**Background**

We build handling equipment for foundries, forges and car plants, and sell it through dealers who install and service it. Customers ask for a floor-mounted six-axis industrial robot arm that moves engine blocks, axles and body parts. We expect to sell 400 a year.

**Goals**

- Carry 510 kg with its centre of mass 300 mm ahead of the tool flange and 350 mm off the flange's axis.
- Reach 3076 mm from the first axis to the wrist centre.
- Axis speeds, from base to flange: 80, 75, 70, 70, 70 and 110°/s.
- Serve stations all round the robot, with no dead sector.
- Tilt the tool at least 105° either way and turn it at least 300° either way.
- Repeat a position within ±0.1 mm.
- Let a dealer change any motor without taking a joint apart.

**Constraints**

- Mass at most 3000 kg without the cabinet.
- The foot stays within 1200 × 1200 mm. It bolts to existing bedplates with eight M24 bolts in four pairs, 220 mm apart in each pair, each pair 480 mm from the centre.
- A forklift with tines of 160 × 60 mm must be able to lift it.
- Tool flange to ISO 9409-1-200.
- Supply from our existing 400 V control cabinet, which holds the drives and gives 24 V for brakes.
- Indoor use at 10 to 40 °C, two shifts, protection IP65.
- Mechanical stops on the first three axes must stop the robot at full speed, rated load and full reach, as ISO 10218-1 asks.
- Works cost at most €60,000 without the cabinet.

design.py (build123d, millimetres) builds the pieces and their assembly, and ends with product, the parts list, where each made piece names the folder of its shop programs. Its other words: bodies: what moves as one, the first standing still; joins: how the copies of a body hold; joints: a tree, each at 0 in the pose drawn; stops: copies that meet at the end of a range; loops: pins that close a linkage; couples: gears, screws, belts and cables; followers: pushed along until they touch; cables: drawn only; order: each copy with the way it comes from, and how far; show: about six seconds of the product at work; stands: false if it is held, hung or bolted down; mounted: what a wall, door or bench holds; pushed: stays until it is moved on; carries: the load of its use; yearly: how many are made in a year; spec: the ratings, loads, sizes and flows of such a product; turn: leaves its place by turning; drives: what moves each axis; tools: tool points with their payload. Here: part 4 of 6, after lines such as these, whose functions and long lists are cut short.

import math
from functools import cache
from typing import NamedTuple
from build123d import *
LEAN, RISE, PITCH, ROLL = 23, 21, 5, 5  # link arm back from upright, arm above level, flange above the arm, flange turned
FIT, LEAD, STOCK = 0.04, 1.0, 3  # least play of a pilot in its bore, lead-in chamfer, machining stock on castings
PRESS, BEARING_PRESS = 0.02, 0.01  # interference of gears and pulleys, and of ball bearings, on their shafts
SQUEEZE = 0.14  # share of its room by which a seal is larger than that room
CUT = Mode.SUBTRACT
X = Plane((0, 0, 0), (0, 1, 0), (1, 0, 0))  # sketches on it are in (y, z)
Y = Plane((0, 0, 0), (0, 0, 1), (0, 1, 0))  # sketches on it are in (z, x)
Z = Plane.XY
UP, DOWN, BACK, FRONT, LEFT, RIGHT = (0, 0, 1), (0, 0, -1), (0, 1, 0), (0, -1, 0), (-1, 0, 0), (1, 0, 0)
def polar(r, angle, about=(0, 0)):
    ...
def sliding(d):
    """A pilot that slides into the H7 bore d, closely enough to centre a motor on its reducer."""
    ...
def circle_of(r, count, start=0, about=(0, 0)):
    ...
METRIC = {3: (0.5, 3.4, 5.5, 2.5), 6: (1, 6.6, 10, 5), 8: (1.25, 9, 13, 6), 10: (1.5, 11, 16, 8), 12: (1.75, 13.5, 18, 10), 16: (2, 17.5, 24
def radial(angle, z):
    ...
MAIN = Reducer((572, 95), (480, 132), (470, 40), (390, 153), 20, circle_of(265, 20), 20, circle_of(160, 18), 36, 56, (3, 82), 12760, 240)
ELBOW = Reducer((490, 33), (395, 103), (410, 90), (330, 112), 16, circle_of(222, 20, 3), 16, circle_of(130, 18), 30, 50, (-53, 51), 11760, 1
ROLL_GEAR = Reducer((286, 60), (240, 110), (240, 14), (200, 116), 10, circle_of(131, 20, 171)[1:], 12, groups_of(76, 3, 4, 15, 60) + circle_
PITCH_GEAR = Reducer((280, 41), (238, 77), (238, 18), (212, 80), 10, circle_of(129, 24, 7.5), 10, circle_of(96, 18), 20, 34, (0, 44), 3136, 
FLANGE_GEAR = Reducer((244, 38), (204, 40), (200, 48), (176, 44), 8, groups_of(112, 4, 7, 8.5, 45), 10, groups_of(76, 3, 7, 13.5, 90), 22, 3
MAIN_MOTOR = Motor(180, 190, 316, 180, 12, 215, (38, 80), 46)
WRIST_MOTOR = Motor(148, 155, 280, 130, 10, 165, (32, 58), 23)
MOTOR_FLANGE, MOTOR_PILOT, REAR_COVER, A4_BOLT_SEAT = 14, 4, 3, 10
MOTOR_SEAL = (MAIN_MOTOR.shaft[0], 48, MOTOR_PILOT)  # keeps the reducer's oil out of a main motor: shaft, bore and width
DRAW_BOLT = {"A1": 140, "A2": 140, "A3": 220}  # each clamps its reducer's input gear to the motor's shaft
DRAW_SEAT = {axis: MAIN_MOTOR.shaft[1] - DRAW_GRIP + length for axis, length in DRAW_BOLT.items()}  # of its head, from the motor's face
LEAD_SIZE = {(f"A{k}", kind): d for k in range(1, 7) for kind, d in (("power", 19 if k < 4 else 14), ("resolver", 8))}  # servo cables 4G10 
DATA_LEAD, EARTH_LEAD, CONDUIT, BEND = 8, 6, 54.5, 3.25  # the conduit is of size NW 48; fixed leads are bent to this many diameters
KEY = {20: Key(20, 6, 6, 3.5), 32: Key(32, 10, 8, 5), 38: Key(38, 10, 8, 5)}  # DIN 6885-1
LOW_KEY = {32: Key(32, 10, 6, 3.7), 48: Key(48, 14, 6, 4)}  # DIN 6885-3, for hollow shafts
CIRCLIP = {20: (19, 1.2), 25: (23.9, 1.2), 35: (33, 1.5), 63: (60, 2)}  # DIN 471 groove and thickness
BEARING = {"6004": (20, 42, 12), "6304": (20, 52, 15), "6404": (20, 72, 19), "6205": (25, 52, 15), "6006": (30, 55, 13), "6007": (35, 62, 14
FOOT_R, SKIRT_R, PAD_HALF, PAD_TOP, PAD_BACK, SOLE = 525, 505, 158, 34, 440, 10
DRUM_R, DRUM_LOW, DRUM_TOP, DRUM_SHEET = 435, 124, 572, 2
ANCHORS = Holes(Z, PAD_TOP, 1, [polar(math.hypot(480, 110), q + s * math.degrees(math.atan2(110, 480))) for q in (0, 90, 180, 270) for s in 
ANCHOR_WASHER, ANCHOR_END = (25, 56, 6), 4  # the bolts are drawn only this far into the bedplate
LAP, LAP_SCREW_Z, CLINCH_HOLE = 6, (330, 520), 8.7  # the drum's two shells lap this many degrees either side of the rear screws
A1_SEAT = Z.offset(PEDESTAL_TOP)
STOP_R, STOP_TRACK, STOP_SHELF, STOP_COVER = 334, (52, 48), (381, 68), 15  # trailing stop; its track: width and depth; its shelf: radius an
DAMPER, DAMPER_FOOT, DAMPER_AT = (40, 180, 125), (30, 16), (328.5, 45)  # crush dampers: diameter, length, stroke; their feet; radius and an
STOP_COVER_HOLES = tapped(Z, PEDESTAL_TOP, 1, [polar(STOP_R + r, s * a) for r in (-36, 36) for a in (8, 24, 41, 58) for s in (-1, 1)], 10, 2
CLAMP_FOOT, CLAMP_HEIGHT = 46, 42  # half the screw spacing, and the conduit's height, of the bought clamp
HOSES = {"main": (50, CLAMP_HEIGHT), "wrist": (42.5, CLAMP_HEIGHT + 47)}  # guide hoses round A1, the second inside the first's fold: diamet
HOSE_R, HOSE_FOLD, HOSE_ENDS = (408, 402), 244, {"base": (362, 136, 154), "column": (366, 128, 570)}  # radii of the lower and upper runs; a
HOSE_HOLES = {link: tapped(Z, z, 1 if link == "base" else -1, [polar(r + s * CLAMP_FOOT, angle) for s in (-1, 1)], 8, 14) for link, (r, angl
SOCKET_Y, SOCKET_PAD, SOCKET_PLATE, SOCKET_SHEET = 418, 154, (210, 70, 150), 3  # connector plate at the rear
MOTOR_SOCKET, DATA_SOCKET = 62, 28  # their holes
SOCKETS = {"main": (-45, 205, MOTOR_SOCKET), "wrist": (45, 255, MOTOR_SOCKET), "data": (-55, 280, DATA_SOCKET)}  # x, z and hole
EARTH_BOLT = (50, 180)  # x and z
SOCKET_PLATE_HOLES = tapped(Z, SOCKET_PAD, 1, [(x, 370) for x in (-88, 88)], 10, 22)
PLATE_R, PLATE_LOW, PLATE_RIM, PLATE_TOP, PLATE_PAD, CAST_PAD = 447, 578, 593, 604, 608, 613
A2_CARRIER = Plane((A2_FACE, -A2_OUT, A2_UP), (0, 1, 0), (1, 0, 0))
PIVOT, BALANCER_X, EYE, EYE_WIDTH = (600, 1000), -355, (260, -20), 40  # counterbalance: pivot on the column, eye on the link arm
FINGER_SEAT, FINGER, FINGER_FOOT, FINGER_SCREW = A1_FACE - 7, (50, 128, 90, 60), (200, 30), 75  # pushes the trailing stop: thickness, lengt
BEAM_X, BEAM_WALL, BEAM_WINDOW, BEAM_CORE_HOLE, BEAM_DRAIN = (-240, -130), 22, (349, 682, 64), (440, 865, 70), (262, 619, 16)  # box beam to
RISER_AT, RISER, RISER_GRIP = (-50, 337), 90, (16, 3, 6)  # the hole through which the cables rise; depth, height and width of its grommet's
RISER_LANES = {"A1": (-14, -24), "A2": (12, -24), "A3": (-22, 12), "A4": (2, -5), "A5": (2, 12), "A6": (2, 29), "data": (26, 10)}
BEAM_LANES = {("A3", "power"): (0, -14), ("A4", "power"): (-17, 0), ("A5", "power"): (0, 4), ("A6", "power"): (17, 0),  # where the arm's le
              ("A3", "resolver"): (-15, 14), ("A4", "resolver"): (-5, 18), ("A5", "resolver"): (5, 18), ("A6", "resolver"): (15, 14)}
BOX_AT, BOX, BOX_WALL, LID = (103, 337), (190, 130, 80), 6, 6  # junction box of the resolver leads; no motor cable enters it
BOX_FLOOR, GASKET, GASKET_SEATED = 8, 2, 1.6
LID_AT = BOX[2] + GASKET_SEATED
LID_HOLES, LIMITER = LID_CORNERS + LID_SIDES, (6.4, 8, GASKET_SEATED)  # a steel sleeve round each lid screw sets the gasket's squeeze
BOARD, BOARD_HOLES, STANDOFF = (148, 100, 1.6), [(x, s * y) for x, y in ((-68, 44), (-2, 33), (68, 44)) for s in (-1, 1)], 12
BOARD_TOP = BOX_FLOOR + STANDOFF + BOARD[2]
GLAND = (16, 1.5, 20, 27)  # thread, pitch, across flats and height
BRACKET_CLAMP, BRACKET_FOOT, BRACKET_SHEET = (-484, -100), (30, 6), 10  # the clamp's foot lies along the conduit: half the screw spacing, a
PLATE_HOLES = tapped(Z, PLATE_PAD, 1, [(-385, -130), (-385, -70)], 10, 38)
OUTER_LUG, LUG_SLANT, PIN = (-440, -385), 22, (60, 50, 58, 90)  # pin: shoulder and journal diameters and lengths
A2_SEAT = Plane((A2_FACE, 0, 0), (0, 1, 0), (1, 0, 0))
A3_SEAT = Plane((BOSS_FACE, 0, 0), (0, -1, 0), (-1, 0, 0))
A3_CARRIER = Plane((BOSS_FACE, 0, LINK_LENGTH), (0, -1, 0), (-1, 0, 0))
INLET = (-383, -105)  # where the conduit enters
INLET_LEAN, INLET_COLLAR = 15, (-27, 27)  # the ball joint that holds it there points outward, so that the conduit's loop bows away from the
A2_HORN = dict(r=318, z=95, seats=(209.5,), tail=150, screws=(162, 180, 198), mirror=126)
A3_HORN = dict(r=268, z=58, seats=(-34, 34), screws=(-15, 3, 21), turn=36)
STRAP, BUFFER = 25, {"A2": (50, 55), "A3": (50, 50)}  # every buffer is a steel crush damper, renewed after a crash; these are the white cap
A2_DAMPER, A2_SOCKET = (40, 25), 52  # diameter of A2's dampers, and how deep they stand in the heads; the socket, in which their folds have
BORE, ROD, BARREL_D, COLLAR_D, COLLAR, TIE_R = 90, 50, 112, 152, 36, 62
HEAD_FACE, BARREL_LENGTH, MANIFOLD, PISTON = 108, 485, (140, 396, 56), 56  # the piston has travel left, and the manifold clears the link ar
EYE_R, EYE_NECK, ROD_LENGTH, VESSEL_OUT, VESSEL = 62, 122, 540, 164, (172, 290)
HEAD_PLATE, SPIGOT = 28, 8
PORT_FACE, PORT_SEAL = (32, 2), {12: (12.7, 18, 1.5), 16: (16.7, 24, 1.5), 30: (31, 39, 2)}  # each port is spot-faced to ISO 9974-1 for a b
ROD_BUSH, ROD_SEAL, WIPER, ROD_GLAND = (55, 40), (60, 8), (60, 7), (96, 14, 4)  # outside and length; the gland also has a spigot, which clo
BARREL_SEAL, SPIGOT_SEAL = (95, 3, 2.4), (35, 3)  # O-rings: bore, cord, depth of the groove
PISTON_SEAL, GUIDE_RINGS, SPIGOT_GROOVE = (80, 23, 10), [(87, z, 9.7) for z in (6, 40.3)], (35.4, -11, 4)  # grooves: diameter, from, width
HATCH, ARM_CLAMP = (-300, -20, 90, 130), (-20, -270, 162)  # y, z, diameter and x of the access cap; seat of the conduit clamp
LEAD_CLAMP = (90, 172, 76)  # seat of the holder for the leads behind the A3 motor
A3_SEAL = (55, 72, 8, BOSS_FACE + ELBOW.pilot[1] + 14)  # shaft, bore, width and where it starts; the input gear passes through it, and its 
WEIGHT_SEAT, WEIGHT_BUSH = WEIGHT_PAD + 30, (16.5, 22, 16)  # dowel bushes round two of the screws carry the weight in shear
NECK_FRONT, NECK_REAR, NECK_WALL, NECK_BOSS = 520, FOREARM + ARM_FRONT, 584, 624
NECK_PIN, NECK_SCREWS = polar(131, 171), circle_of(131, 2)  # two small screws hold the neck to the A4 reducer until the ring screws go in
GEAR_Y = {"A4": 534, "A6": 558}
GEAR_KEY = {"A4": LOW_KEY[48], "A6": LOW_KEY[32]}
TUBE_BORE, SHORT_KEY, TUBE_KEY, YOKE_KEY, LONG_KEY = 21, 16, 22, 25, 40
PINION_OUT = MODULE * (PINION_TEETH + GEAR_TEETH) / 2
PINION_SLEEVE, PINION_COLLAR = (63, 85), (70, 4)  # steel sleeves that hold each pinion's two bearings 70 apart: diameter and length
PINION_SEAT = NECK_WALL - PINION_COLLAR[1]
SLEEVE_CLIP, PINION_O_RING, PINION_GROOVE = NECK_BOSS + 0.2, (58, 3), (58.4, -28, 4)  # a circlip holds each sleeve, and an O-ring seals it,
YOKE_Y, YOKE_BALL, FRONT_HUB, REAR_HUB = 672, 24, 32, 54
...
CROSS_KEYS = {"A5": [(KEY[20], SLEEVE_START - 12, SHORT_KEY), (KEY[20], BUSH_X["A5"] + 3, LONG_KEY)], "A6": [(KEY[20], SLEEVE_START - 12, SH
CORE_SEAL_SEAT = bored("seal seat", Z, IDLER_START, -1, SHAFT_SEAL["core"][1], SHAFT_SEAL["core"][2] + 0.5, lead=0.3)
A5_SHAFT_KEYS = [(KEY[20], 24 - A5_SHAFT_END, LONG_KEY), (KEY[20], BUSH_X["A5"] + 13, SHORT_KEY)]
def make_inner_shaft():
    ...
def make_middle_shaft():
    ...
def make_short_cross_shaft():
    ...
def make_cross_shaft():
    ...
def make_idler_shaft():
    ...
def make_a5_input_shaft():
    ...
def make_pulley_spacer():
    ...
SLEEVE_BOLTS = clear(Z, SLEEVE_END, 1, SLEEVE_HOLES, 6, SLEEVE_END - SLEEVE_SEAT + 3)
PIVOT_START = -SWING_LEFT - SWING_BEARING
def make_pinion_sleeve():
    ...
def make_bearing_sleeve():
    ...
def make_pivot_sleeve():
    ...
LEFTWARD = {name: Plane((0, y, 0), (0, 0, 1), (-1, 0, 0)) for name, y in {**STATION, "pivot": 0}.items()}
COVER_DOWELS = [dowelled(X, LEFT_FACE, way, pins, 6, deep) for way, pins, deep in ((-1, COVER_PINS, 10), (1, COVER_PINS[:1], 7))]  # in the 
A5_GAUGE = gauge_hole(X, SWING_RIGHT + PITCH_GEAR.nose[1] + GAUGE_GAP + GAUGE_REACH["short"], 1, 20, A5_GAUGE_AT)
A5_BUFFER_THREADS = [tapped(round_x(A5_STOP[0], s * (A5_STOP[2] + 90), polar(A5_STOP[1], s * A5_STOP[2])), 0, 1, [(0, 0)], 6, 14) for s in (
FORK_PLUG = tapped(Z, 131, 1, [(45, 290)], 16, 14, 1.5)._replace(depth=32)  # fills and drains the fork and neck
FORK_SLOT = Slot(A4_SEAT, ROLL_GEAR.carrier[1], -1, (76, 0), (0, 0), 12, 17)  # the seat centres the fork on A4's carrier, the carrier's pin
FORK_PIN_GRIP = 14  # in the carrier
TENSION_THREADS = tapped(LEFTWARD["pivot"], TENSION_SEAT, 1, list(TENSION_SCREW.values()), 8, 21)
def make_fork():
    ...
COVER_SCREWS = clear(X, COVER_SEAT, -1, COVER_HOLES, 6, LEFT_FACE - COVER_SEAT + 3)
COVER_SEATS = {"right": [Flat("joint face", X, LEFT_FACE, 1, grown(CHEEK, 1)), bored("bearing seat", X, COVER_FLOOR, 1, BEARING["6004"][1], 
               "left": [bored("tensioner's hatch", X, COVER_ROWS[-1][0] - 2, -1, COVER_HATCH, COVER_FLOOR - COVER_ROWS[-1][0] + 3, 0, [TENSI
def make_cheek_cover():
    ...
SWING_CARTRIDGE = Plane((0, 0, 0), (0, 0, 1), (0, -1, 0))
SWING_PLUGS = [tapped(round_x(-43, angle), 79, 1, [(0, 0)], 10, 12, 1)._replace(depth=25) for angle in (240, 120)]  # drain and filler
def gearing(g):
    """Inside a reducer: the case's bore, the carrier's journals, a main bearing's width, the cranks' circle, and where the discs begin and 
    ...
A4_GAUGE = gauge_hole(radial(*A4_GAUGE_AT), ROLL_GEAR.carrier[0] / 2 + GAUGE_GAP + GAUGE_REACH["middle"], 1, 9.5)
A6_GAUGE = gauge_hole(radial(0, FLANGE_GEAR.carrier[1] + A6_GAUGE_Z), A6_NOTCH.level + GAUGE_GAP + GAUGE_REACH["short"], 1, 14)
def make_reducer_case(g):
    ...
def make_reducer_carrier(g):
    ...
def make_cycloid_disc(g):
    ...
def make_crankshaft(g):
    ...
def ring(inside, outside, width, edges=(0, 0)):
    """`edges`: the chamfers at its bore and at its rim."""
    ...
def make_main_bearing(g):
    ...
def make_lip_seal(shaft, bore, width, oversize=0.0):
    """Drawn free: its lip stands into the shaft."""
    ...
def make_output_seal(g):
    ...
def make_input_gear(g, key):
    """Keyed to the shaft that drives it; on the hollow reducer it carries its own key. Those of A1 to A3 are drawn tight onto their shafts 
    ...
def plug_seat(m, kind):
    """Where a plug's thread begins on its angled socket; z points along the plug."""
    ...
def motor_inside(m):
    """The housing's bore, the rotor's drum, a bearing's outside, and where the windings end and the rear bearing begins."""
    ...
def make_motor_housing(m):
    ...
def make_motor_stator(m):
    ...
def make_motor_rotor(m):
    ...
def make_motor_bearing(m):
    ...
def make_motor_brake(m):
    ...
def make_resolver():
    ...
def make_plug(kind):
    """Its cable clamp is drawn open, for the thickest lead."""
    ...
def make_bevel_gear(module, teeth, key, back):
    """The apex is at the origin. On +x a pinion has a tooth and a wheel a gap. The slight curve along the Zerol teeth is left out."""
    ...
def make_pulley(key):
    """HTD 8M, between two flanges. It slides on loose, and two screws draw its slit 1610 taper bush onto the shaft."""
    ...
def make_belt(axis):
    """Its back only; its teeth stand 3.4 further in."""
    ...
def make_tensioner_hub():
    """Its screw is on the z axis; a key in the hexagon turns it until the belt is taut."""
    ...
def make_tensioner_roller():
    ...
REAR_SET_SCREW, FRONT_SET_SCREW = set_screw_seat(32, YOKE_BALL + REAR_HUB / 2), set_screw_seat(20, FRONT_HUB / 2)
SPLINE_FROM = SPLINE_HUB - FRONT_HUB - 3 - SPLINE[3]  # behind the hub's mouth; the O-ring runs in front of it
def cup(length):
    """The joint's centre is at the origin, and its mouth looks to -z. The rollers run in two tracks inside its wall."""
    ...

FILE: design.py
def splines(low, high, play=0.0, flanks=0.0, mode=Mode.ADD):
    core, outside, width, _ = SPLINE
    barrel(core - play, low, high, mode=mode)
    for turn in (0, 60, 120):
        slab((2 * play - outside / 2, outside / 2 - 2 * play), ((flanks - width) / 2, (width - flanks) / 2), (low, high), Z.rotated((0, 0, turn)), mode)


def make_rear_yoke():
    with BuildPart() as yoke:
        cup(YOKE_BALL + REAR_HUB)
        recess(32 + PRESS, YOKE_BALL, YOKE_BALL + REAR_HUB)
        barrel(8, -10, 1, Plane(REAR_SET_SCREW), mode=CUT)
        keyway(KEY[32], YOKE_BALL, YOKE_BALL + REAR_HUB)
    return yoke.part


STUB_GROOVE = (STUB_SEAL[0], YOKE_BALL + SPLINE_FROM - 6.7, 3.4)


def make_front_yoke():
    """Its stub is pointed, to find the hub."""
    r, start = STUB_SEAL[2] / 2 - 0.05, YOKE_BALL + SPLINE_FROM - 0.5
    tip = start + SPLINE[3]
    with BuildPart() as yoke:
        cup(YOKE_BALL)
        turned([(0, YOKE_BALL), (r, YOKE_BALL), *grooved(r, STUB_GROOVE), (r, start), (0, start)])
        splines(start, tip, FIT, FLANK_PLAY)
        turned([(r - 6, tip), (r, tip - 6), (r, tip)], mode=CUT)
    return yoke.part


def make_spline_hub():
    """Keyed and screwed to a shaft of the wrist; its mouth is flared, and its splines run in grease behind the stub's O-ring."""
    seal = SPLINE_HUB - SPLINE_FROM
    with BuildPart() as hub:
        turned(stepped([(36, 0, seal), (42, seal, SPLINE_HUB)], lead=LEAD))
        recess(20 + PRESS, FRONT_HUB, 0)
        barrel(8, -10, 1, Plane(FRONT_SET_SCREW), mode=CUT)
        keyway(KEY[20], 0, FRONT_HUB)
        splines(seal - SPLINE[3], seal, mode=CUT)
        recess(STUB_SEAL[2], seal, SPLINE_HUB, lead=6)
    return hub.part


def make_cardan_boot():
    """With its two clamping bands; the joint's centre is at the origin."""
    folds = [(25, 13), (17, 17), (21, 22), (13, 26), (16, 30), (9, 34)]
    with BuildPart() as boot:
        turned([(24, -5), (24, 5), *folds, (9, 42), (12, 42), (12, 35), *((r + 2.5, z + 0.5) for r, z in folds[-2::-1]), (27, 4), (27.8, 4), (27.8, -4), (27, -4), (27, -5)])
        Sphere(CUP[1], mode=CUT)
    return boot.part


def make_cardan_pad():
    """Drawn free: the ball stands into it."""
    with BuildPart() as pad:
        barrel(CARDAN_PAD[0], 13 + PLUNGE - CARDAN_PAD[1], 13 + PLUNGE)
    return pad.part


def make_cardan_tube():
    """Each end has a centring ball and a cross pin with two needle rollers; the rollers are drawn in one with it."""
    roller, near, far = CARDAN_ROLLER
    with BuildPart() as tube:
        turned([(0, 0), (9, 0), (9, 44), (18, 64), (18, CARDAN - 64), (9, CARDAN - 44), (9, CARDAN), (0, CARDAN)])
        with Locations((0, 0, 0), (0, 0, CARDAN)):
            Sphere(13)
        barrel(7, -far, far, X, [(0, 0), (0, CARDAN)])
        for side in (-1, 1):
            barrel(roller, side * near, side * far, X, [(0, 0), (0, CARDAN)])
    return tube.part


def make_bearing(name):
    """Its inner and its outer ring. The balls, which locate one in the other, are drawn as a ridge on the inner ring."""
    bore, outside, width = BEARING[name]
    split = round(bore + 0.45 * (outside - bore), 1)
    race = lambda r: [(r - 1, width / 2 - 3), (r + 2, width / 2 - 1), (r + 2, width / 2 + 1), (r - 1, width / 2 + 3)]
    with BuildPart() as inner_ring:
        add(ring(bore, split, width, (0.6, 0)))
        turned(race(split / 2))
    with BuildPart() as outer_ring:
        add(ring(split + 0.06, outside, width, (0, 0.6)))
        turned(race(split / 2 + 0.06), mode=CUT)
    return inner_ring.part, outer_ring.part


def make_key(key, length):
    with BuildPart() as piece:
        prism(key_outline(key, 0, length), 0, key.height, X)
    return piece.part


def make_circlip(shaft):
    root, thick = CIRCLIP[shaft]
    with BuildPart() as clip:
        add(ring(root, shaft + 8.4, thick))
        slab((0, shaft), (-1.5, 1.5), (0, thick), mode=CUT)
    return clip.part


# ================================================================ bought: fasteners and fittings
@cache
def make_cap_screw(d, length):
    _, _, head, key = METRIC[d]
    with BuildPart() as screw:
        turned([(0, -length), (d / 2 - 0.1 * min(d, 6), -length), (d / 2, 0.1 * min(d, 6) - length), (d / 2, 0), (head / 2, 0), (head / 2, 0.9 * d), (0.44 * head, d), (0, d)])
        with BuildSketch(Z.offset(d)):
            RegularPolygon(key / 2, 6, major_radius=False)
        extrude(amount=-0.55 * d, mode=CUT)
    return screw.part


def hexagon(across, low, high):
    extrude(Face(Wire.make_polygon([(*p, low) for p in circle_of(across / math.sqrt(3), 6)])), high - low, dir=(0, 0, 1))


def make_anchor_bolt():
    with BuildPart() as bolt:
        hexagon(36, 0, 15)
        turned([(0, 0), (22, 0), (22, 12), (18, 15), (0, 15)], mode=Mode.INTERSECT)
        barrel(24, -ANCHOR_WASHER[2] - PAD_TOP - ANCHOR_END, 1)
    return bolt.part


def make_dowel(d, length):
    return revolved(stepped([(d, 0, length)]))


def make_button_screw(length):
    with BuildPart() as screw:
        turned([(0, -length), (2.4, -length), (3, 0.6 - length), (3, 0), (5.25, 0), (5.25, 0.5), (4.2, 2.2), (2.2, 3.3), (0, 3.3)])
        with BuildSketch(Z.offset(3.3)):
            RegularPolygon(2, 6, major_radius=False)
        extrude(amount=-2, mode=CUT)
    return screw.part


def make_sunk_screw():
    with BuildPart() as screw:
        turned([(0, -25), (3.2, -25), (4, -24.2), (4, 4 - SUNK_HEAD / 2), (SUNK_HEAD / 2, 0), (0, 0)])
        with BuildSketch():
            RegularPolygon(METRIC[6][3] / 2, 6, major_radius=False)
        extrude(amount=-3, mode=CUT)
    return screw.part


def make_clinch_nut():
    return revolved([(3, -0.9), (CLINCH_HOLE / 2, -0.9), (CLINCH_HOLE / 2, 0), (5.5, 0), (5.5, 4), (3, 4)])


def make_earth_nut():
    with BuildPart() as nut:
        hexagon(13, 0, 6.8)
        barrel(8, 0, 6.8, mode=CUT)
    return nut.part


def make_set_screw():
    with BuildPart() as screw:
        turned(stepped([(8, -8, 0)], lead=0.6))
        with BuildSketch():
            RegularPolygon(2, 6, major_radius=False)
        extrude(amount=-3, mode=CUT)
    return screw.part


def make_buffer(d, height, stud, length, tube=0, sunk=0):
    """A steel tube that folds up under a blow, on a foot with a stud. It is drawn in one with its cap."""
    below_cap = [(tube / 2, -sunk), (tube / 2, 0)] if sunk else []
    return revolved([(0, -sunk - length), (stud / 2, -sunk - length), (stud / 2, -sunk), *below_cap, (d / 2, 0), (d / 2, height, d / 10), (0, height)])


def make_damper():
    """A tube that folds up under a blow, on a foot that the cover's screw holds; it lies along y on z = 0."""
    (d, length, _), (width, foot) = DAMPER, DAMPER_FOOT
    with BuildPart() as damper:
        barrel(d, -length / 2, length / 2 - foot, Y, [(d / 2 + 0.5, 0)])
        slab((-width / 2, width / 2), (length / 2 - foot, length / 2), (0, STOP_TRACK[1]))
        drill(DAMPER_THREAD)
    return damper.part


def make_gauge(reach):
    return revolved([(0, -reach), (2, 2 - reach), (2, -8), (5, -8), (5, 0), (9, 0), (9, 8), (7, 8), (7, 13), (3, 13), (3, 16), (0, 16)])


def make_fitting(thread, length, across, height):
    """A vent or a burst disc in a hexagon body."""
    with BuildPart() as fitting:
        hexagon(across, 0, height / 2)
        turned([(0, -length), (thread / 2, -length), (thread / 2, 0), (across / 2 - 1, 0), (across / 2 - 1, height, 2), (0, height)])
        barrel(thread / 2, -length, height - 2, mode=CUT)
    return fitting.part


def make_o_ring(bore, cord):
    with BuildPart() as seal:
        Torus((bore + cord) / 2, cord / 2)
    return seal.part


def make_piston_seal():
    groove, _, width = PISTON_SEAL
    r, lip = BORE / 2, SQUEEZE * (BORE - groove) / 2
    return revolved([(groove / 2, 0), (r - 0.2, 0), (r + lip, width / 2 - 2), (r + lip, width / 2 + 2), (r - 0.2, width), (groove / 2, width)])


def make_oil_plug(d):
    with BuildPart() as plug:
        turned(stepped([(d, -0.75 * d, 0)]))
        with BuildSketch():
            RegularPolygon(d / 4, 6, major_radius=False)
        extrude(amount=-0.4 * d, mode=CUT)
    return plug.part


def make_gallery_plug():
    with BuildPart() as plug:
        turned(stepped([(16, -12, 0), (22, 0, 5)]))
        with BuildSketch(Z.offset(5)):
            RegularPolygon(4, 6, major_radius=False)
        extrude(amount=-7, mode=CUT)
    return plug.part


def conduit_axis(lean):
    """Across the conduit in its holder; z runs along y, and leans away from the foot."""
    return Plane((0, 0, CLAMP_HEIGHT), (0, *polar(1, 90 + lean)), (0, *polar(1, lean)))

def make_conduit_clamp(conduit, lean=0):
    """The conduit runs along y between the given limits; the foot stands on z = 0. Beyond the conduit a rubber insert seals round each lead."""
    across = conduit_axis(lean)
    with BuildPart() as clamp:
        prism([(CLAMP_HEIGHT, 0, 38), (6, 28, 6), (6, -28, 6)], -18, 18, Y)
        prism([(-CLAMP_FOOT, 0, 12), (CLAMP_FOOT, 0, 12)], 0, 10)
        if conduit:
            barrel(CONDUIT + 12, *conduit, across)  # a ball joint is drawn in one with its holder
            barrel(CONDUIT + 0.5, *conduit, across, mode=CUT)
        for lead, (x, z) in LANES.items():
            barrel(LEAD_SIZE[lead] + 0.2, -18, 18, across, [(z, x)], CUT)
        barrel(METRIC[8][1], 0, 10, at=[(-CLAMP_FOOT, 0), (CLAMP_FOOT, 0)], mode=CUT)
    return clamp.part


def make_bracket_clamp():
    """Its cover is hinged at the left, and is shut over the conduit once the foot is screwed down."""
    r, (half, foot) = CONDUIT / 2 + 6, BRACKET_FOOT
    with BuildPart() as clamp:
        prism([(CLAMP_HEIGHT, 0, r), (10, r - 12, 10), (10, 18 - r, 10)], -18, 18, Y)
        prism([(0, -half, 12), (0, half, 12)], 0, foot)
        barrel(12, -12, 12, Y, [(CLAMP_HEIGHT, -r - 2)])
        barrel(CONDUIT + 0.5, -18, 18, Y, [(CLAMP_HEIGHT, 0)], CUT)
        barrel(METRIC[8][1], 0, foot, at=[(0, -half), (0, half)], mode=CUT)
    return clamp.part


def make_hose_clamp():
    """Both guide hoses run along y, one over the other."""
    with BuildPart() as clamp:
        prism([(HOSES["wrist"][1], 0, HOSES["wrist"][0] / 2 + 6), (CLAMP_HEIGHT, 0, 33)], -18, 18, Y)
        prism([(CLAMP_HEIGHT, 0, 33), (6, 28, 6), (6, -28, 6)], -18, 18, Y)
        prism([(-CLAMP_FOOT, 0, 12), (CLAMP_FOOT, 0, 12)], 0, 10)
        for d, height in HOSES.values():
            barrel(d + 0.2, -18, 18, Y, [(height, 0)], CUT)
        barrel(METRIC[8][1], 0, 10, at=[(-CLAMP_FOOT, 0), (CLAMP_FOOT, 0)], mode=CUT)
    return clamp.part


def make_conduit_flange():
    """The conduit's socket, on a plate whose insert seals round each lead."""
    with BuildPart() as flange:
        prism([(-CLAMP_FOOT, 0, 10), (0, -2, 36), (CLAMP_FOOT, 0, 10), (0, 2, 36)], 0, 10)
        barrel(CONDUIT + 12, 10, 32)
        barrel(CONDUIT + 0.5, 10, 32, mode=CUT)
        for lead, (y, z) in BEAM_LANES.items():
            barrel(LEAD_SIZE[lead] + 0.2, 0, 10, at=[(y, -z)], mode=CUT)
        barrel(METRIC[8][1], 0, 10, at=[(-CLAMP_FOOT, 0), (CLAMP_FOOT, 0)], mode=CUT)
    return flange.part


def make_cable_grommet():
    deep, high, lip = RISER_GRIP
    r = RISER / 2 + 2.5 * PRESS
    with BuildPart() as grommet:
        turned([(0, -deep), (r - 1, -deep), (r, 1 - deep), (r, 0), (r + lip, 0), (r + lip - 1, high), (0, high)])
        for name, at in RISER_LANES.items():
            barrel(LEAD_SIZE.get((name, "power"), DATA_LEAD) + 0.2, -deep, high, at=[at], mode=CUT)
    return grommet.part


def make_gland():
    thread, _, across, height = GLAND
    with BuildPart() as gland:
        hexagon(across, 0, 5)
        hexagon(across, 11, 21)
        turned([(0, -8), (thread / 2, -8), (thread / 2, 21), (across / 2 - 1, 21), (across / 2 - 1, height, 4), (0, height)])
        barrel(DATA_LEAD + 0.2, -8, height, mode=CUT)
    return gland.part


def make_socket(hole):
    """The panel's outer face is z = 0."""
    return revolved([(0, 6), (hole / 2 - 8, 6), (hole / 2 - 8, -22), (hole / 2 - 1, -22), (hole / 2 - 1, 0), (hole / 2 + 7, 0), (hole / 2 + 7, 5), (hole / 2, 5), (hole / 2, 40), (hole / 2 - 3, 40), (hole / 2 - 3, 18), (0, 18)])


def make_socket_nut(hole):
    with BuildPart() as nut:
        hexagon(hole + 10, 0, 7)
        barrel(hole - 2, 0, 7, mode=CUT)
    return nut.part


def make_standoff():
    with BuildPart() as post:
        hexagon(5.5, 0, STANDOFF)
        barrel(3, -6, 0)
        barrel(3, STANDOFF - 7, STANDOFF, mode=CUT)
    return post.part


def make_cap(d, deep, lip):
    return revolved([(0, -deep), (d / 2 - 1, -deep), (d / 2, 1 - deep), (d / 2, 0), (d / 2 + lip, 0), (d / 2 + lip - 1, 3), (0, 5)] if lip else [(0, -deep), (d / 2 - 1, -deep), (d / 2, 1 - deep), (d / 2, 0), (d / 4, 2), (0, 2.5)])


def make_accumulator():
    r, length = VESSEL[0] / 2, VESSEL[1]
    return revolved([(6, -16), (15, -16), (15, 0), (24, 0), (24, 22), (r, 34, 50), (r, length - 14, 55), (14, length - 6), (14, length + 8), (0, length + 8), (0, 20), (6, 20)])


def make_pressure_gauge():
    return revolved([(0, -12), (8, -12), (8, 0), (11, 0), (11, 16), (32, 16), (32, 42, 3), (0, 42)])


def make_filling_valve():
    with BuildPart() as valve:
        hexagon(27, 0, 18)
        turned([(0, -12), (6, -12), (6, 0), (10, 0), (10, 50), (0, 50)])
    return valve.part


# ================================================================ where things sit
REDUCERS = {"A1": MAIN, "A2": MAIN, "A3": ELBOW, "A4": ROLL_GEAR, "A5": PITCH_GEAR, "A6": FLANGE_GEAR}
CASE = {"A1": FLOOR * A1_SEAT.location, "A2": LINK * A2_SEAT.location, "A3": ARM * A3_SEAT.location, "A4": FORK * A4_SEAT.location, "A5": SWING * A5_SEAT.location, "A6": SWING * A6_SEAT.location}
CARRIER = {**CASE, "A2": FLOOR * A2_CARRIER.location, "A3": LINK * A3_CARRIER.location, "A5": FORK * A5_SEAT.location, "A6": CASE["A6"] * Rot(0, 0, -ROLL)}
MOTOR = {"A1": FLOOR * A1_MOTOR.location, "A2": FLOOR * A2_MOTOR.location, "A3": ARM * A3_MOTOR.location, **{axis: ARM * seat.location for axis, seat in WRIST_MOTORS.items()}}
MOTORS = {axis: MAIN_MOTOR if axis in ("A1", "A2", "A3") else WRIST_MOTOR for axis in MOTOR}
BIG, SMALL = [MOTOR[a] for a in ("A1", "A2", "A3")], [MOTOR[a] for a in ("A4", "A5", "A6")]
up = lambda z: Pos(0, 0, z)
FLIP = Rot(180, 0, 0)
SHAFTS = facing(FORK, (0, 0, 0), (0, 1, 0), (1, 0, 0))  # the three concentric shafts
PINION = {"A4": SHAFTS * Pos(0, -PINION_OUT), "A6": SHAFTS * Pos(0, PINION_OUT)}
FRONT_JOINT = {a: PINION.get(a, SHAFTS * up(-STRAIGHTER)) * up(FRONT_JOINT_Y) for a in WRIST_MOTORS}
REAR_JOINT = {a: MOTOR[a] * up(-REAR_JOINT_AT) for a in FRONT_JOINT}
CARDANS = {a: Plane(FRONT_JOINT[a].position, (1, 0, 0), REAR_JOINT[a].position - FRONT_JOINT[a].position).location for a in FRONT_JOINT}
CARTRIDGE = [FORK * LEFTWARD["A6"].location, FORK * LEFTWARD["A5"].location, SWING * SWING_CARTRIDGE.location]  # A6 in the fork, A5 in the fork, A6 in the swing housing
ACROSS = FORK * LEFTWARD["pivot"].location
IDLER = ACROSS * Rot(0, 0, (270 + PITCH) % (360 / BEVEL_TEETH[0]))  # its pinion has a tooth in mesh with the wheel in the swing housing
PINION_SLEEVES = [at * up(PINION_SEAT) * FLIP for at in PINION.values()]
SPLINE_HUBS = [at * up(-YOKE_BALL - SPLINE_HUB) for at in FRONT_JOINT.values()]
SET_SCREWS = [*(at * REAR_SET_SCREW * up(-0.005) for at in REAR_JOINT.values()), *(at * FRONT_SET_SCREW for at in SPLINE_HUBS)]
DRAW_BOLTS = {axis: MOTOR[axis] * FLIP * up(seat) for axis, seat in DRAW_SEAT.items()}
TENSIONER = {axis: ACROSS * Pos(*at, TENSION_SEAT + TENSION_POST[2] * (axis == "A5")) * Rot(0, 0, 0 if at[0] > 0 else 180) for axis, at in TENSION_SCREW.items()}
ROLLER = {axis: at * Pos(0, ECCENTRIC, 5) for axis, at in TENSIONER.items()}
CLINCH_NUTS = [FLOOR * radial(*at).location * up(DRUM_R) * FLIP for at in LAP_SCREWS]
DRUM_SCREWS = [FLOOR * radial(a, z).location * up(s.r + DRUM_SHEET) for s, holes in ((FRONT_SHELL, FRONT_SHELL.holes[:1]), (REAR_SHELL, REAR_SHELL.holes)) for a, z, _ in holes]
EARTH = facing(FLOOR, (EARTH_BOLT[0], SOCKET_Y, EARTH_BOLT[1]), BACK, RIGHT)
BOX_PLACE = FLOOR * Pos(*BOX_AT, PLATE_PAD)
SOCKET = {kind: facing(FLOOR, (x, SOCKET_Y, z), BACK, RIGHT) for kind, (x, z, _) in SOCKETS.items()}
BRACKET_PLACE, INLET_CLAMP = FLOOR * Pos(*BRACKET_CLAMP, PLATE_PAD + BRACKET_SHEET), facing(LINK, (INLET_SEAT, INLET[1], 2), LEFT, BACK)
HOSE_CLAMPS = {link: facing(FLOOR, (*polar(r, angle), z), (0, 0, HOSE_HOLES[link].way), (*polar(1, angle), 0)) for link, (r, angle, z) in HOSE_ENDS.items()}
CONDUIT_FLANGE, CONDUIT_END, LEAD_HOLDER = facing(FLOOR, (BEAM_X[0], *BEAM_WINDOW[:2]), LEFT, BACK), facing(ARM, ARM_CLAMP, UP, BACK), facing(ARM, LEAD_CLAMP, RIGHT, BACK)
CLAMP_SCREWS = [*(BRACKET_PLACE * Pos(0, s * BRACKET_FOOT[0], BRACKET_FOOT[1]) for s in (-1, 1)),
                *(at * Pos(s * CLAMP_FOOT, 0, 10) for at in (INLET_CLAMP, *HOSE_CLAMPS.values(), CONDUIT_END, LEAD_HOLDER, CONDUIT_FLANGE) for s in (-1, 1))]
FINGER_PLACE = facing(FLOOR, (-STOP_R - FINGER[0] / 2, 0, FINGER_SEAT), RIGHT, BACK)
REAR_HORN, ELBOW_HORN = CASE["A2"] * Rot(0, 0, 2 * A2_HORN["mirror"]), CASE["A3"] * Rot(0, 0, A3_HORN["turn"])
BUFFERS = [CASE["A2"] * horn_seat(A2_HORN, A2_HORN["seats"][0], 1).location, REAR_HORN * horn_seat(A2_HORN, -A2_HORN["seats"][0], -1).location,
           *(ELBOW_HORN * horn_seat(A3_HORN, a, hand).location for a, hand in zip(A3_HORN["seats"], (-1, 1)))]
HORN_SCREWS = {"A2": [*A2_HORN["screws"], *(2 * A2_HORN["mirror"] - a for a in A2_HORN["screws"])], "A3": [a + A3_HORN["turn"] for a in A3_HORN["screws"]]}
MANIFOLD_PLACE = BALANCER * up(BARREL_END)
ROD_PLACE = BALANCER * up(REACHED - EYE_NECK - ROD_LENGTH)
PINS = [facing(frame, (BALANCER_X - EYE_WIDTH / 2, *at), (1, 0, 0), (0, 1, 0)) for frame, at in ((FLOOR, PIVOT), (LINK, EYE))]


def seated(frame, holes, lift=0.0):
    return [frame * place for place in holes.places(lift)]


def on_seal(port):
    """Where a fitting stands in a port of the manifold."""
    return seated(MANIFOLD_PLACE, port, PORT_SEAL[port.d][2])


def case_screws(axis, under_horn=False):
    g = REDUCERS[axis]
    held = lambda p: any(math.dist(p, polar(math.hypot(*p), a)) < 1 for a in HORN_SCREWS.get(axis, ()))
    return [CASE[axis] * Pos(*p, g.flange[1] + STRAP * under_horn) for p in g.case_holes if held(p) == under_horn]


def motor_screws(m, frames):
    return [frame * Pos(*p, MOTOR_FLANGE) for frame in frames for p in circle_of(m.screw_circle / 2, 4, 45)]


def main_bearings(*axes):
    return [CASE[a] * up(z) for a in axes for _, _, width, _, low, high in [gearing(REDUCERS[a])] for z in (low - width, high)]


def discs(*axes):
    return [CARRIER[a] * Rot(0, 0, 120 * k) * up(low + 0.5 + k * (high - low) / 2) for a in axes for *_, low, high in [gearing(REDUCERS[a])] for k in (0, 1)]


def cranks(*axes):
    return [CARRIER[a] * Pos(*p) for a in axes for p in circle_of(gearing(REDUCERS[a])[3], 3)]


def output_seals(*axes):
    return [CASE[a] * up(REDUCERS[a].nose[1] - (17 if a == "A4" else 8)) for a in axes]


def sleeve_seal(end, bearing, seal):
    return up(end - BEARING[bearing][2] - SHAFT_SEAL[seal][2] - 1)


def keys(frame, seats, length):
    return [frame * Pos(key.floor, 0, middle) for key, middle, long in seats if long == length]


def copies(piece, places):
    return [place * piece for place in places]


BEARINGS = {"6304": [at * up(z) for at in PINION.values() for z in (PINION_SEAT, PINION_CLIP - BEARING["6304"][2])],
            "6205": [at * up(z) for at in CARTRIDGE for z in (SLEEVE_START, SLEEVE_END - BEARING["6205"][2])],
            "6007": [ACROSS * up(z) for z in (BIG_HUB, SLEEVE_END - BEARING["6007"][2])],
            "6004": [SHAFTS * up(BEARINGS_END - BEARING["6004"][2]), ACROSS * up(-COVER_BEARING)],
            "6006": [SHAFTS * up(NECK_WALL)], "6404": [SHAFTS * up(INNER_BEARING)], "6307": [SHAFTS * up(MIDDLE_BEARING)],
            "NCF2917": [ACROSS * up(PIVOT_START)], "SL045010": PINS}
SHORT_KEYS = [*keys(SHAFTS, INNER_KEYS, SHORT_KEY), *(k for at in CARTRIDGE for k in keys(at, CROSS_KEYS["A5"], SHORT_KEY)), *keys(ACROSS, A5_SHAFT_KEYS, SHORT_KEY), *keys(CARTRIDGE[0], CROSS_KEYS["A6"][1:], SHORT_KEY)]
A3_SHAFT = MOTOR["A3"] * FLIP
LONG_KEYS = [*(k for at in CARTRIDGE[1:] for k in keys(at, CROSS_KEYS["A5"], LONG_KEY)), *keys(ACROSS, A5_SHAFT_KEYS, LONG_KEY)]
YOKE_KEYS = [*(k for at in PINION.values() for k in keys(at, PINION_KEYS, YOKE_KEY)), *keys(SHAFTS, INNER_KEYS, YOKE_KEY)]
SMALL_CLIPS = [*(at * up(PINION_CLIP) for at in PINION.values()), SHAFTS * up(BEARINGS_END), SHAFTS * up(INNER_BEARING + BEARING["6404"][2]), *(at * up(x + PULLEY_WIDTH) for at, x in zip(CARTRIDGE, BELT_X.values())), SHAFTS * up(THRUST_CLIP)]
GAUGES = {axis: seated(*at)[0] for axis, at in zip(REDUCERS, ((FLOOR, A1_GAUGE), (FLOOR, A2_GAUGE), (ARM, A3_GAUGE), (CASE["A4"], A4_GAUGE), (FORK, A5_GAUGE), (CASE["A6"], A6_GAUGE)))}
WRIST_BUFFERS, SWING_PLUG_PLACES = [seated(FORK, h)[0] for h in A5_BUFFER_THREADS], [seated(SWING, h)[0] for h in SWING_PLUGS]

if __name__ == "__main__":
    rings = {name: make_bearing(name) for name in BEARING}
    assembly = Compound(children=[
        FLOOR * make_base_frame(),  # Base frame-1
        *copies(make_anchor_bolt(), seated(FLOOR, ANCHORS, ANCHOR_WASHER[2])),  # Anchor bolt
        *copies(ring(*ANCHOR_WASHER), seated(FLOOR, ANCHORS)),  # Anchor washer
        FLOOR * make_front_shell(),  # Front shell-1
        *copies(make_clinch_nut(), CLINCH_NUTS),  # Clinch nut
        FLOOR * make_rear_shell(),  # Rear shell-1
        *copies(make_button_screw(10), DRUM_SCREWS),  # Drum screw
        FLOOR * make_edge_strip(),  # Edge strip-1
        FLOOR * Pos(0, SOCKET_Y, SOCKET_PAD) * make_connector_plate(),  # Connector plate-1
        *copies(make_cap_screw(10, 20), seated(FLOOR, SOCKET_PLATE_HOLES, SOCKET_SHEET)),  # Connector plate screw
        *copies(make_socket(MOTOR_SOCKET), [SOCKET[kind] for kind in HOSES]),  # Motor socket
        *copies(make_socket_nut(MOTOR_SOCKET), [SOCKET[kind] * up(-SOCKET_SHEET - 7) for kind in HOSES]),  # Motor socket nut
        SOCKET["data"] * make_socket(DATA_SOCKET),  # Data socket-1
        SOCKET["data"] * up(-SOCKET_SHEET - 7) * make_socket_nut(DATA_SOCKET),  # Data socket nut-1
        EARTH * up(-SOCKET_SHEET) * FLIP * make_cap_screw(8, 20),  # Earth bolt-1
        EARTH * make_earth_nut(),  # Earth nut-1
        CASE["A1"] * up(-STOP_TRACK[1]) * make_trailing_stop(),  # Trailing stop-1
        *copies(make_damper(), [CASE["A1"] * at for at in DAMPER_PLACES]),  # Stop damper
        CASE["A1"] * make_stop_cover(),  # Stop cover-1
        *copies(make_cap_screw(10, 35), seated(FLOOR, STOP_COVER_HOLES, STOP_COVER)),  # Stop cover screw
        *copies(make_sunk_screw(), seated(CASE["A1"], STOP_COVER_DRILLING[1], -0.2)),  # Damper screw
        seated(FLOOR, POST_HOLE)[0] * make_notch_post(),  # Notch post-1
        *copies(make_reducer_case(MAIN), [CASE["A1"], CASE["A2"]]),  # Main reducer case
        *copies(make_reducer_carrier(MAIN), [CARRIER["A1"], CARRIER["A2"]]),  # Main reducer carrier

        *copies(make_input_gear(MAIN, KEY[38]), [CARRIER["A1"], CARRIER["A2"]]),  # Main reducer input
        *copies(make_cycloid_disc(MAIN), discs("A1", "A2")),  # Main reducer disc
        *copies(make_crankshaft(MAIN), cranks("A1", "A2")),  # Main reducer crank
        *copies(make_main_bearing(MAIN), main_bearings("A1", "A2")),  # Main reducer bearing
        *copies(make_output_seal(MAIN), output_seals("A1", "A2")),  # Main reducer seal
        *copies(make_cap_screw(20, 130), case_screws("A1")),  # A1 case screw
        *copies(make_cap_screw(20, 60), [place for h in COLUMN_DRILLING[:2] for place in seated(FLOOR, h)]),  # Column screw
        FLOOR * make_column(),  # Column-1
        seated(FLOOR, FINGER_DOWEL, -FINGER_DOWEL.depth)[0] * make_dowel(20, 40),  # Finger pin-1
        FINGER_PLACE * make_stop_finger(),  # Stop finger-1
        *copies(make_cap_screw(20, 60), seated(FLOOR, FINGER_THREADS, FINGER_FOOT[1])),  # Finger screw
        *copies(make_motor_housing(MAIN_MOTOR), BIG),  # Main motor housing
        *copies(make_motor_stator(MAIN_MOTOR), BIG),  # Main motor stator
        *copies(make_motor_rotor(MAIN_MOTOR), BIG),  # Main motor rotor
        *copies(make_motor_bearing(MAIN_MOTOR), [at * up(z) for at in BIG for z in (2, motor_inside(MAIN_MOTOR)[4] + 0.1)]),  # Main motor bearing
        *copies(make_lip_seal(*MOTOR_SEAL), [at * up(-MOTOR_PILOT) for at in BIG]),  # Main motor seal
        *copies(make_motor_brake(MAIN_MOTOR), [at * up(motor_inside(MAIN_MOTOR)[4] - 44) for at in BIG]),  # Main motor brake
        *copies(make_resolver(), [at * up(MAIN_MOTOR.length - 34) for at in BIG]),  # Main motor resolver
        *copies(make_cap_screw(12, 30), motor_screws(MAIN_MOTOR, BIG[:2])),  # Main motor screw
        *copies(make_cap_screw(12, 40), motor_screws(MAIN_MOTOR, BIG[2:])),  # A3 motor screw
        *copies(make_cap_screw(12, DRAW_BOLT["A1"]), [DRAW_BOLTS["A1"], DRAW_BOLTS["A2"]]),  # Draw bolt
        DRAW_BOLTS["A3"] * make_cap_screw(12, DRAW_BOLT["A3"]),  # A3 draw bolt-1
        *copies(make_plug("power"), [at * plug_seat(MOTORS[a], "power") for a, at in MOTOR.items()]),  # Power plug
        *copies(make_plug("resolver"), [at * plug_seat(MOTORS[a], "resolver") for a, at in MOTOR.items()]),  # Resolver plug
        BOX_PLACE * make_junction_box(),  # Junction box-1
        *copies(make_cap_screw(6, 20), seated(FLOOR, BOX_HOLES, BOX_FLOOR)),  # Box screw
        *copies(make_standoff(), [BOX_PLACE * Pos(*p, BOX_FLOOR) for p in BOARD_HOLES]),  # Standoff
        BOX_PLACE * up(BOX_FLOOR + STANDOFF) * make_resolver_board(),  # Resolver board-1
        *copies(make_cap_screw(3, 6), [BOX_PLACE * Pos(*p, BOARD_TOP) for p in BOARD_HOLES]),  # Board screw
        BOX_PLACE * up(BOX[2]) * make_lid_gasket(),  # Lid gasket-1
        *copies(ring(*LIMITER), [BOX_PLACE * Pos(*p, BOX[2]) for p in LID_HOLES]),  # Lid sleeve
        BOX_PLACE * up(LID_AT) * make_box_lid(),  # Box lid-1
        *copies(make_cap_screw(6, 16), [BOX_PLACE * Pos(*p, LID_AT + LID) for p in LID_HOLES]),  # Lid screw
        *copies(make_gland(), seated(BOX_PLACE * up(LID_AT), LID_DRILLING)[:-1]),  # Resolver gland
        seated(BOX_PLACE * up(LID_AT), LID_DRILLING)[-1] * make_gland(),  # Data gland-1
        FLOOR * Pos(*RISER_AT, PLATE_PAD) * make_cable_grommet(),  # Cable grommet-1
        seated(BOX_PLACE, BOX_VENT)[0] * make_fitting(12, 7, 17, 8),  # Box vent-1
        FLOOR * up(PLATE_PAD) * make_conduit_bracket(),  # Conduit bracket-1
        *copies(make_cap_screw(10, 25), seated(FLOOR, PLATE_HOLES, BRACKET_SHEET)),  # Bracket screw
        BRACKET_PLACE * make_bracket_clamp(),  # Bracket clamp-1
        INLET_CLAMP * make_conduit_clamp(INLET_COLLAR, INLET_LEAN),  # Conduit clamp-1
        *copies(make_hose_clamp(), HOSE_CLAMPS.values()),  # Hose clamp
        CONDUIT_FLANGE * make_conduit_flange(),  # Conduit flange-1
        CONDUIT_END * make_conduit_clamp((0, 40)),  # Conduit end-1
        LEAD_HOLDER * make_conduit_clamp(()),  # Lead holder-1
        *copies(make_cap_screw(8, 20), CLAMP_SCREWS),  # Clamp screw
        LINK * make_link_arm(),  # Link arm-1
        *copies(make_cap_screw(20, 130), case_screws("A2")),  # A2 case screw
        CASE["A2"] * make_front_horn(),  # Front horn-1
        REAR_HORN * make_rear_horn(),  # Rear horn-1
        *copies(make_cap_screw(20, 150), case_screws("A2", True)),  # A2 horn screw
        *copies(make_buffer(*BUFFER["A2"], 10, 16, *A2_DAMPER), BUFFERS[:2]),  # Buffer
        BALANCER * make_rear_head(),  # Rear head-1
        BALANCER * up(HEAD_FACE) * make_barrel(),  # Barrel-1
        MANIFOLD_PLACE * make_manifold(),  # Manifold-1
        *copies(make_cap_screw(16, 55), seated(BALANCER, HEAD_HOLES[0])),  # Head screw
        *copies(make_cap_screw(16, 80), seated(MANIFOLD_PLACE, MANIFOLD_HOLES[0])),  # Manifold screw
        seated(BALANCER, BREATHER)[0] * make_fitting(10, 8, 13, 10),  # Breather-1
        MANIFOLD_PLACE * up(-SPIGOT) * ring(ROD + 0.06, ROD_BUSH[0] + 2 * PRESS, ROD_BUSH[1], (0.5, 0.5)),  # Rod bush-1
        MANIFOLD_PLACE * up(ROD_SEAL_AT) * make_lip_seal(ROD, *ROD_SEAL),  # Rod seal-1
        MANIFOLD_PLACE * up(MANIFOLD[2]) * make_rod_gland(),  # Rod gland-1
        MANIFOLD_PLACE * up(MANIFOLD[2] + ROD_GLAND[1] - WIPER[1]) * make_lip_seal(ROD, *WIPER),  # Wiper-1
        *copies(make_cap_screw(8, 25), seated(MANIFOLD_PLACE, GLAND_THREADS, ROD_GLAND[1])),  # Gland screw
        MANIFOLD_PLACE * up(BARREL_SEAL[2] - BARREL_SEAL[1] / 2) * make_o_ring(*BARREL_SEAL[:2]),  # Barrel seal-1
        *copies(make_accumulator(), on_seal(VESSEL_PORTS)),  # Accumulator
        on_seal(GAUGE_PORT)[0] * make_pressure_gauge(),  # Pressure gauge-1
        on_seal(GALLERY_ENDS[1])[0] * make_gallery_plug(),  # Gallery plug-1
        on_seal(GALLERY_ENDS[0])[0] * make_fitting(16, 12, 22, 16),  # Burst disc-1
        on_seal(VALVE_PORT)[0] * make_filling_valve(),  # Filling valve-1
        *copies(ring(*PORT_SEAL[30]), seated(MANIFOLD_PLACE, VESSEL_PORTS)),  # Accumulator seal
        *copies(ring(*PORT_SEAL[16]), [seated(MANIFOLD_PLACE, port)[0] for port in SIDE_PORTS[1:]]),  # Port seal
        seated(MANIFOLD_PLACE, VALVE_PORT)[0] * ring(*PORT_SEAL[12]),  # Valve seal-1
        ROD_PLACE * make_piston_rod(),  # Piston rod-1
        ROD_PLACE * up(-PISTON) * make_piston(),  # Piston-1
        ROD_PLACE * up(PISTON_SEAL[1] - PISTON) * make_piston_seal(),  # Piston seal-1
        *copies(ring(GUIDE_RINGS[0][0], sliding(BORE), GUIDE_RINGS[0][2]), [ROD_PLACE * up(z - PISTON) for _, z, _ in GUIDE_RINGS]),  # Guide ring
        ROD_PLACE * up(SPIGOT_GROOVE[1] + SPIGOT_GROOVE[2] / 2) * make_o_ring(*SPIGOT_SEAL),  # Spigot seal-1
        BALANCER * up(REACHED) * make_rod_eye(),  # Rod eye-1
        *copies(rings["SL045010"][0], BEARINGS["SL045010"]),  # Eye bearing inner
        *copies(rings["SL045010"][1], BEARINGS["SL045010"]),  # Eye bearing outer
        *copies(make_pivot_pin(), PINS),  # Pivot pin
        *copies(make_cap_screw(16, 180), [at * up(-PIN[2]) * FLIP for at in PINS]),  # Pin screw
        CASE["A3"] * make_reducer_case(ELBOW),  # A3 reducer case-1
        CARRIER["A3"] * make_reducer_carrier(ELBOW),  # A3 reducer carrier-1
        CASE["A3"] * Rot(0, 0, 180) * make_input_gear(ELBOW, KEY[32]),  # A3 reducer input-1
        *copies(make_cycloid_disc(ELBOW), discs("A3")),  # A3 reducer disc
        *copies(make_crankshaft(ELBOW), cranks("A3")),  # A3 reducer crank
        *copies(make_main_bearing(ELBOW), main_bearings("A3")),  # A3 reducer bearing
        *copies(make_output_seal(ELBOW), output_seals("A3")),  # A3 reducer seal
        *copies(make_cap_screw(16, 65), case_screws("A3")),  # A3 case screw
        *copies(make_cap_screw(16, 60), seated(LINK, LINK_DRILLING[1])),  # A3 carrier screw
        ELBOW_HORN * make_elbow_horn(),  # Elbow horn-1
        *copies(make_cap_screw(16, 90), case_screws("A3", True)),  # A3 horn screw
        *copies(make_buffer(*BUFFER["A3"], 10, 16), BUFFERS[2:]),  # Elbow buffer
        ARM * make_arm_housing(),  # Arm housing-1
        A3_SHAFT * make_a3_drive_shaft(),  # A3 drive shaft-1
        keys(A3_SHAFT, A3_SHAFT_KEYS, LONG_KEY)[0] * make_key(KEY[32], LONG_KEY),  # A3 key-1
        ARM * X.offset(A3_SEAL[3]).location * make_lip_seal(*A3_SEAL[:3]),  # A3 shaft seal-1
        facing(ARM, (HATCH[3], *HATCH[:2]), (1, 0, 0), (0, 1, 0)) * make_cap(HATCH[2] + 5 * PRESS, 12, 8),  # Access cap-1
        *copies(make_motor_housing(WRIST_MOTOR), SMALL),  # Wrist motor housing
        *copies(make_motor_stator(WRIST_MOTOR), SMALL),  # Wrist motor stator
        *copies(make_motor_rotor(WRIST_MOTOR), SMALL),  # Wrist motor rotor
        *copies(make_motor_bearing(WRIST_MOTOR), [at * up(z) for at in SMALL for z in (2, motor_inside(WRIST_MOTOR)[4] + 0.1)]),  # Wrist motor bearing
        *copies(make_motor_brake(WRIST_MOTOR), [at * up(motor_inside(WRIST_MOTOR)[4] - 44) for at in SMALL]),  # Wrist motor brake
        *copies(make_resolver(), [at * up(WRIST_MOTOR.length - 34) for at in SMALL]),  # Wrist motor resolver
        *copies(make_cap_screw(10, 35), motor_screws(WRIST_MOTOR, SMALL)),  # Wrist motor screw
        ARM * make_rear_weight(),  # Rear weight-1
        *copies(make_cap_screw(16, 70), seated(ARM, WEIGHT_SCREWS)),  # Weight screw
        *copies(ring(*WEIGHT_BUSH, (0, 0.5)), seated(ARM, BUSH_SEATS[0])),  # Weight bush
        *copies(make_rear_yoke(), REAR_JOINT.values()),  # Rear yoke
        *copies(make_cardan_tube(), CARDANS.values()),  # Cardan tube
        *copies(make_front_yoke(), [at * FLIP for at in FRONT_JOINT.values()]),  # Front yoke
        *copies(make_cardan_boot(), [*(at * up(CARDAN) * FLIP for at in CARDANS.values()), *CARDANS.values()]),  # Cardan boot
        *copies(make_o_ring(*STUB_SEAL[:2]), [at * up(-STUB_GROOVE[1] - STUB_GROOVE[2] / 2) for at in FRONT_JOINT.values()]),  # Stub seal
        *copies(make_spline_hub(), SPLINE_HUBS),  # Spline hub
        *copies(make_cardan_pad(), [*REAR_JOINT.values(), *(at * FLIP for at in FRONT_JOINT.values())]),  # Cardan pad
        *copies(make_set_screw(), SET_SCREWS),  # Set screw
        SHAFTS * make_wrist_neck(),  # Wrist neck-1
        *copies(make_oil_plug(16), [*(seated(SHAFTS, h, (h.d - h.sink) / 2 + 1)[0] for h in NECK_PLUGS), *seated(FORK, FORK_PLUG)]),  # Oil plug
        *copies(make_cap_screw(10, 160), case_screws("A4")),  # Wrist ring screw
        CASE["A4"] * Pos(*NECK_PIN, -20) * make_dowel(10, 80),  # Neck pin-1
        seated(SHAFTS, NECK_DOWELS[1], -NECK_DOWELS[1].depth)[0] * make_dowel(10, 24),  # Wrist pin-1
        *copies(make_cap_screw(8, 75), [CASE["A4"] * Pos(*p, ROLL_GEAR.flange[1]) for p in NECK_SCREWS]),  # Neck screw
        *copies(make_pinion_sleeve(), PINION_SLEEVES),  # Pinion sleeve
        *copies(make_o_ring(*PINION_O_RING), [at * up(PINION_GROOVE[1] + PINION_GROOVE[2] / 2) for at in PINION_SLEEVES]),  # Pinion sleeve seal
        *copies(make_circlip(PINION_SLEEVE[0]), [at * up(SLEEVE_CLIP) for at in PINION.values()]),  # Sleeve circlip
        *copies(make_lip_seal(*SHAFT_SEAL["pinion"]), [at * sleeve_seal(0, "6304", "pinion") for at in PINION_SLEEVES]),  # Pinion seal
        SHAFTS * up(NECK_BOSS - SHAFT_SEAL["inner"][2]) * make_lip_seal(*SHAFT_SEAL["inner"]),  # Inner shaft seal-1
        PINION["A4"] * make_a4_pinion(),  # A4 pinion-1
        PINION["A6"] * make_a6_pinion(),  # A6 pinion-1
        SHAFTS * up(GEAR_Y["A4"]) * make_a4_gear(),  # A4 gear-1
        SHAFTS * up(GEAR_Y["A6"]) * make_a6_gear(),  # A6 gear-1
        CASE["A4"] * make_reducer_case(ROLL_GEAR),  # A4 reducer case-1
        CARRIER["A4"] * make_reducer_carrier(ROLL_GEAR),  # A4 reducer carrier-1
        CASE["A4"] * Rot(0, 0, -90) * make_input_gear(ROLL_GEAR, GEAR_KEY["A4"]),  # A4 reducer input-1
        *copies(make_cycloid_disc(ROLL_GEAR), discs("A4")),  # A4 reducer disc
        *copies(make_crankshaft(ROLL_GEAR), cranks("A4")),  # A4 reducer crank
        *copies(make_main_bearing(ROLL_GEAR), main_bearings("A4")),  # A4 reducer bearing
        *copies(make_output_seal(ROLL_GEAR), output_seals("A4")),  # A4 reducer seal
        *copies(make_cap_screw(12, 130), [CARRIER["A4"] * Pos(*p, A4_BOLT_SEAT) * FLIP for p in ROLL_GEAR.carrier_holes]),  # Fork screw
        FORK * make_fork(),  # Fork-1
        CARRIER["A4"] * Pos(*FORK_SLOT.at, FORK_SLOT.level - FORK_PIN_GRIP) * make_dowel(FORK_SLOT.pin, 30),  # Fork pin-1
        *copies(make_buffer(*A5_BUFFER, 6, 12), WRIST_BUFFERS),  # Wrist buffer
        SHAFTS * make_inner_shaft(),  # Inner shaft-1
        SHAFTS * make_middle_shaft(),  # Middle shaft-1

        *copies(make_bevel_gear(BIG_BEVEL, BEVEL_TEETH[0], LOW_KEY[32], BIG_HUB - SHIM), [SHAFTS * up(STATION["A6"]), IDLER]),  # Bevel pinion
        *copies(make_bevel_gear(BIG_BEVEL, BEVEL_TEETH[1], KEY[20], SLEEVE_START - SHIM), CARTRIDGE[::2]),  # Bevel wheel
        SHAFTS * up(STATION["A5"]) * make_bevel_gear(SMALL_BEVEL, BEVEL_TEETH[0], KEY[20], SMALL_HUB - SHIM),  # Small bevel pinion-1
        CARTRIDGE[1] * make_bevel_gear(SMALL_BEVEL, BEVEL_TEETH[1], KEY[20], SLEEVE_START - SHIM),  # Small bevel wheel-1
        *copies(ring(20.1, 28, SHIM), [*(at * up(SLEEVE_START - SHIM) for at in CARTRIDGE), SHAFTS * up(INNER_BEARING - SHIM)]),  # Small shim
        *copies(ring(32.1, 45, SHIM), [SHAFTS * up(MIDDLE_BEARING - SHIM), IDLER * up(BIG_HUB - SHIM)]),  # Large shim
        *copies(make_bearing_sleeve(), CARTRIDGE),  # Bearing sleeve
        *copies(make_o_ring(*SLEEVE_O_RING), [at * up(SLEEVE_GROOVE[1] + SLEEVE_GROOVE[2] / 2) for at in CARTRIDGE]),  # Sleeve seal
        *copies(make_lip_seal(*SHAFT_SEAL["cross"]), [at * sleeve_seal(SLEEVE_END, "6205", "cross") for at in CARTRIDGE]),  # Cross shaft seal
        CARTRIDGE[0] * make_short_cross_shaft(),  # Short cross shaft-1
        *copies(make_cross_shaft(), CARTRIDGE[1:]),  # Cross shaft
        ACROSS * make_pivot_sleeve(),  # Pivot sleeve-1
        IDLER * make_idler_shaft(),  # Idler shaft-1
        ACROSS * sleeve_seal(SLEEVE_END, "6007", "idler") * make_lip_seal(*SHAFT_SEAL["idler"]),  # Idler seal-1
        IDLER * up(CORE_SEAL_SEAT.level - SHAFT_SEAL["core"][2]) * make_lip_seal(*SHAFT_SEAL["core"], 2 * PRESS),  # Core seal-1
        ACROSS * make_a5_input_shaft(),  # A5 input shaft-1
        *copies(make_button_screw(20), [place for at in (*CARTRIDGE, ACROSS) for place in seated(at, SLEEVE_BOLTS)]),  # Sleeve screw
        *copies(make_pulley(KEY[20]), [CARTRIDGE[0] * up(BELT_X["A6"]), CARTRIDGE[1] * up(BELT_X["A5"]), ACROSS * up(BELT_X["A5"])]),  # Pulley
        IDLER * up(BELT_X["A6"]) * make_pulley(LOW_KEY[32]),  # Idler pulley-1
        CARTRIDGE[1] * up(BUSH_X["A6"]) * make_pulley_spacer(),  # Pulley spacer-1
        ACROSS * up(BELT_X["A5"]) * make_belt("A5"),  # A5 belt-1
        ACROSS * up(BELT_X["A6"]) * make_belt("A6"),  # A6 belt-1
        seated(FORK, TENSION_THREADS)[1] * ring(*TENSION_POST),  # Tensioner post-1
        *copies(make_tensioner_hub(), TENSIONER.values()),  # Tensioner hub
        *copies(make_tensioner_roller(), ROLLER.values()),  # Tensioner roller
        TENSIONER["A6"] * up(TENSION_HUB[3]) * make_cap_screw(8, 35),  # A6 tensioner screw-1
        TENSIONER["A5"] * up(TENSION_HUB[3]) * make_cap_screw(8, 65),  # A5 tensioner screw-1
        FORK * make_cheek_cover(),  # Cheek cover-1
        seated(FORK, COVER_SEATS["left"][0], COVER_FLOOR - COVER_ROWS[-1][0])[0] * make_cap(COVER_HATCH + 5 * PRESS, 10, 0),  # Cover cap-1
        *copies(make_cap_screw(6, 20), seated(FORK, COVER_SCREWS)),  # Cover screw
        *copies(make_dowel(6, 16), seated(FORK, COVER_DOWELS[0], -10)),  # Cover pin
        *copies(rings["6304"][0], BEARINGS["6304"]),  # Pinion bearing inner
        *copies(rings["6304"][1], BEARINGS["6304"]),  # Pinion bearing outer
        *copies(rings["6205"][0], BEARINGS["6205"]),  # Cross bearing inner
        *copies(rings["6205"][1], BEARINGS["6205"]),  # Cross bearing outer
        *copies(rings["6007"][0], BEARINGS["6007"]),  # Idler bearing inner
        *copies(rings["6007"][1], BEARINGS["6007"]),  # Idler bearing outer
        *copies(rings["6004"][0], BEARINGS["6004"]),  # End bearing inner
        *copies(rings["6004"][1], BEARINGS["6004"]),  # End bearing outer
        *copies(rings["6006"][0], BEARINGS["6006"]),  # Neck bearing inner
        *copies(rings["6006"][1], BEARINGS["6006"]),  # Neck bearing outer
        *copies(rings["6404"][0], BEARINGS["6404"]),  # Web bearing inner
        *copies(rings["6404"][1], BEARINGS["6404"]),  # Web bearing outer
        *copies(rings["6307"][0], BEARINGS["6307"]),  # Middle bearing inner
        *copies(rings["6307"][1], BEARINGS["6307"]),  # Middle bearing outer
        *copies(rings["NCF2917"][0], BEARINGS["NCF2917"]),  # Swing bearing inner
        *copies(rings["NCF2917"][1], BEARINGS["NCF2917"]),  # Swing bearing outer
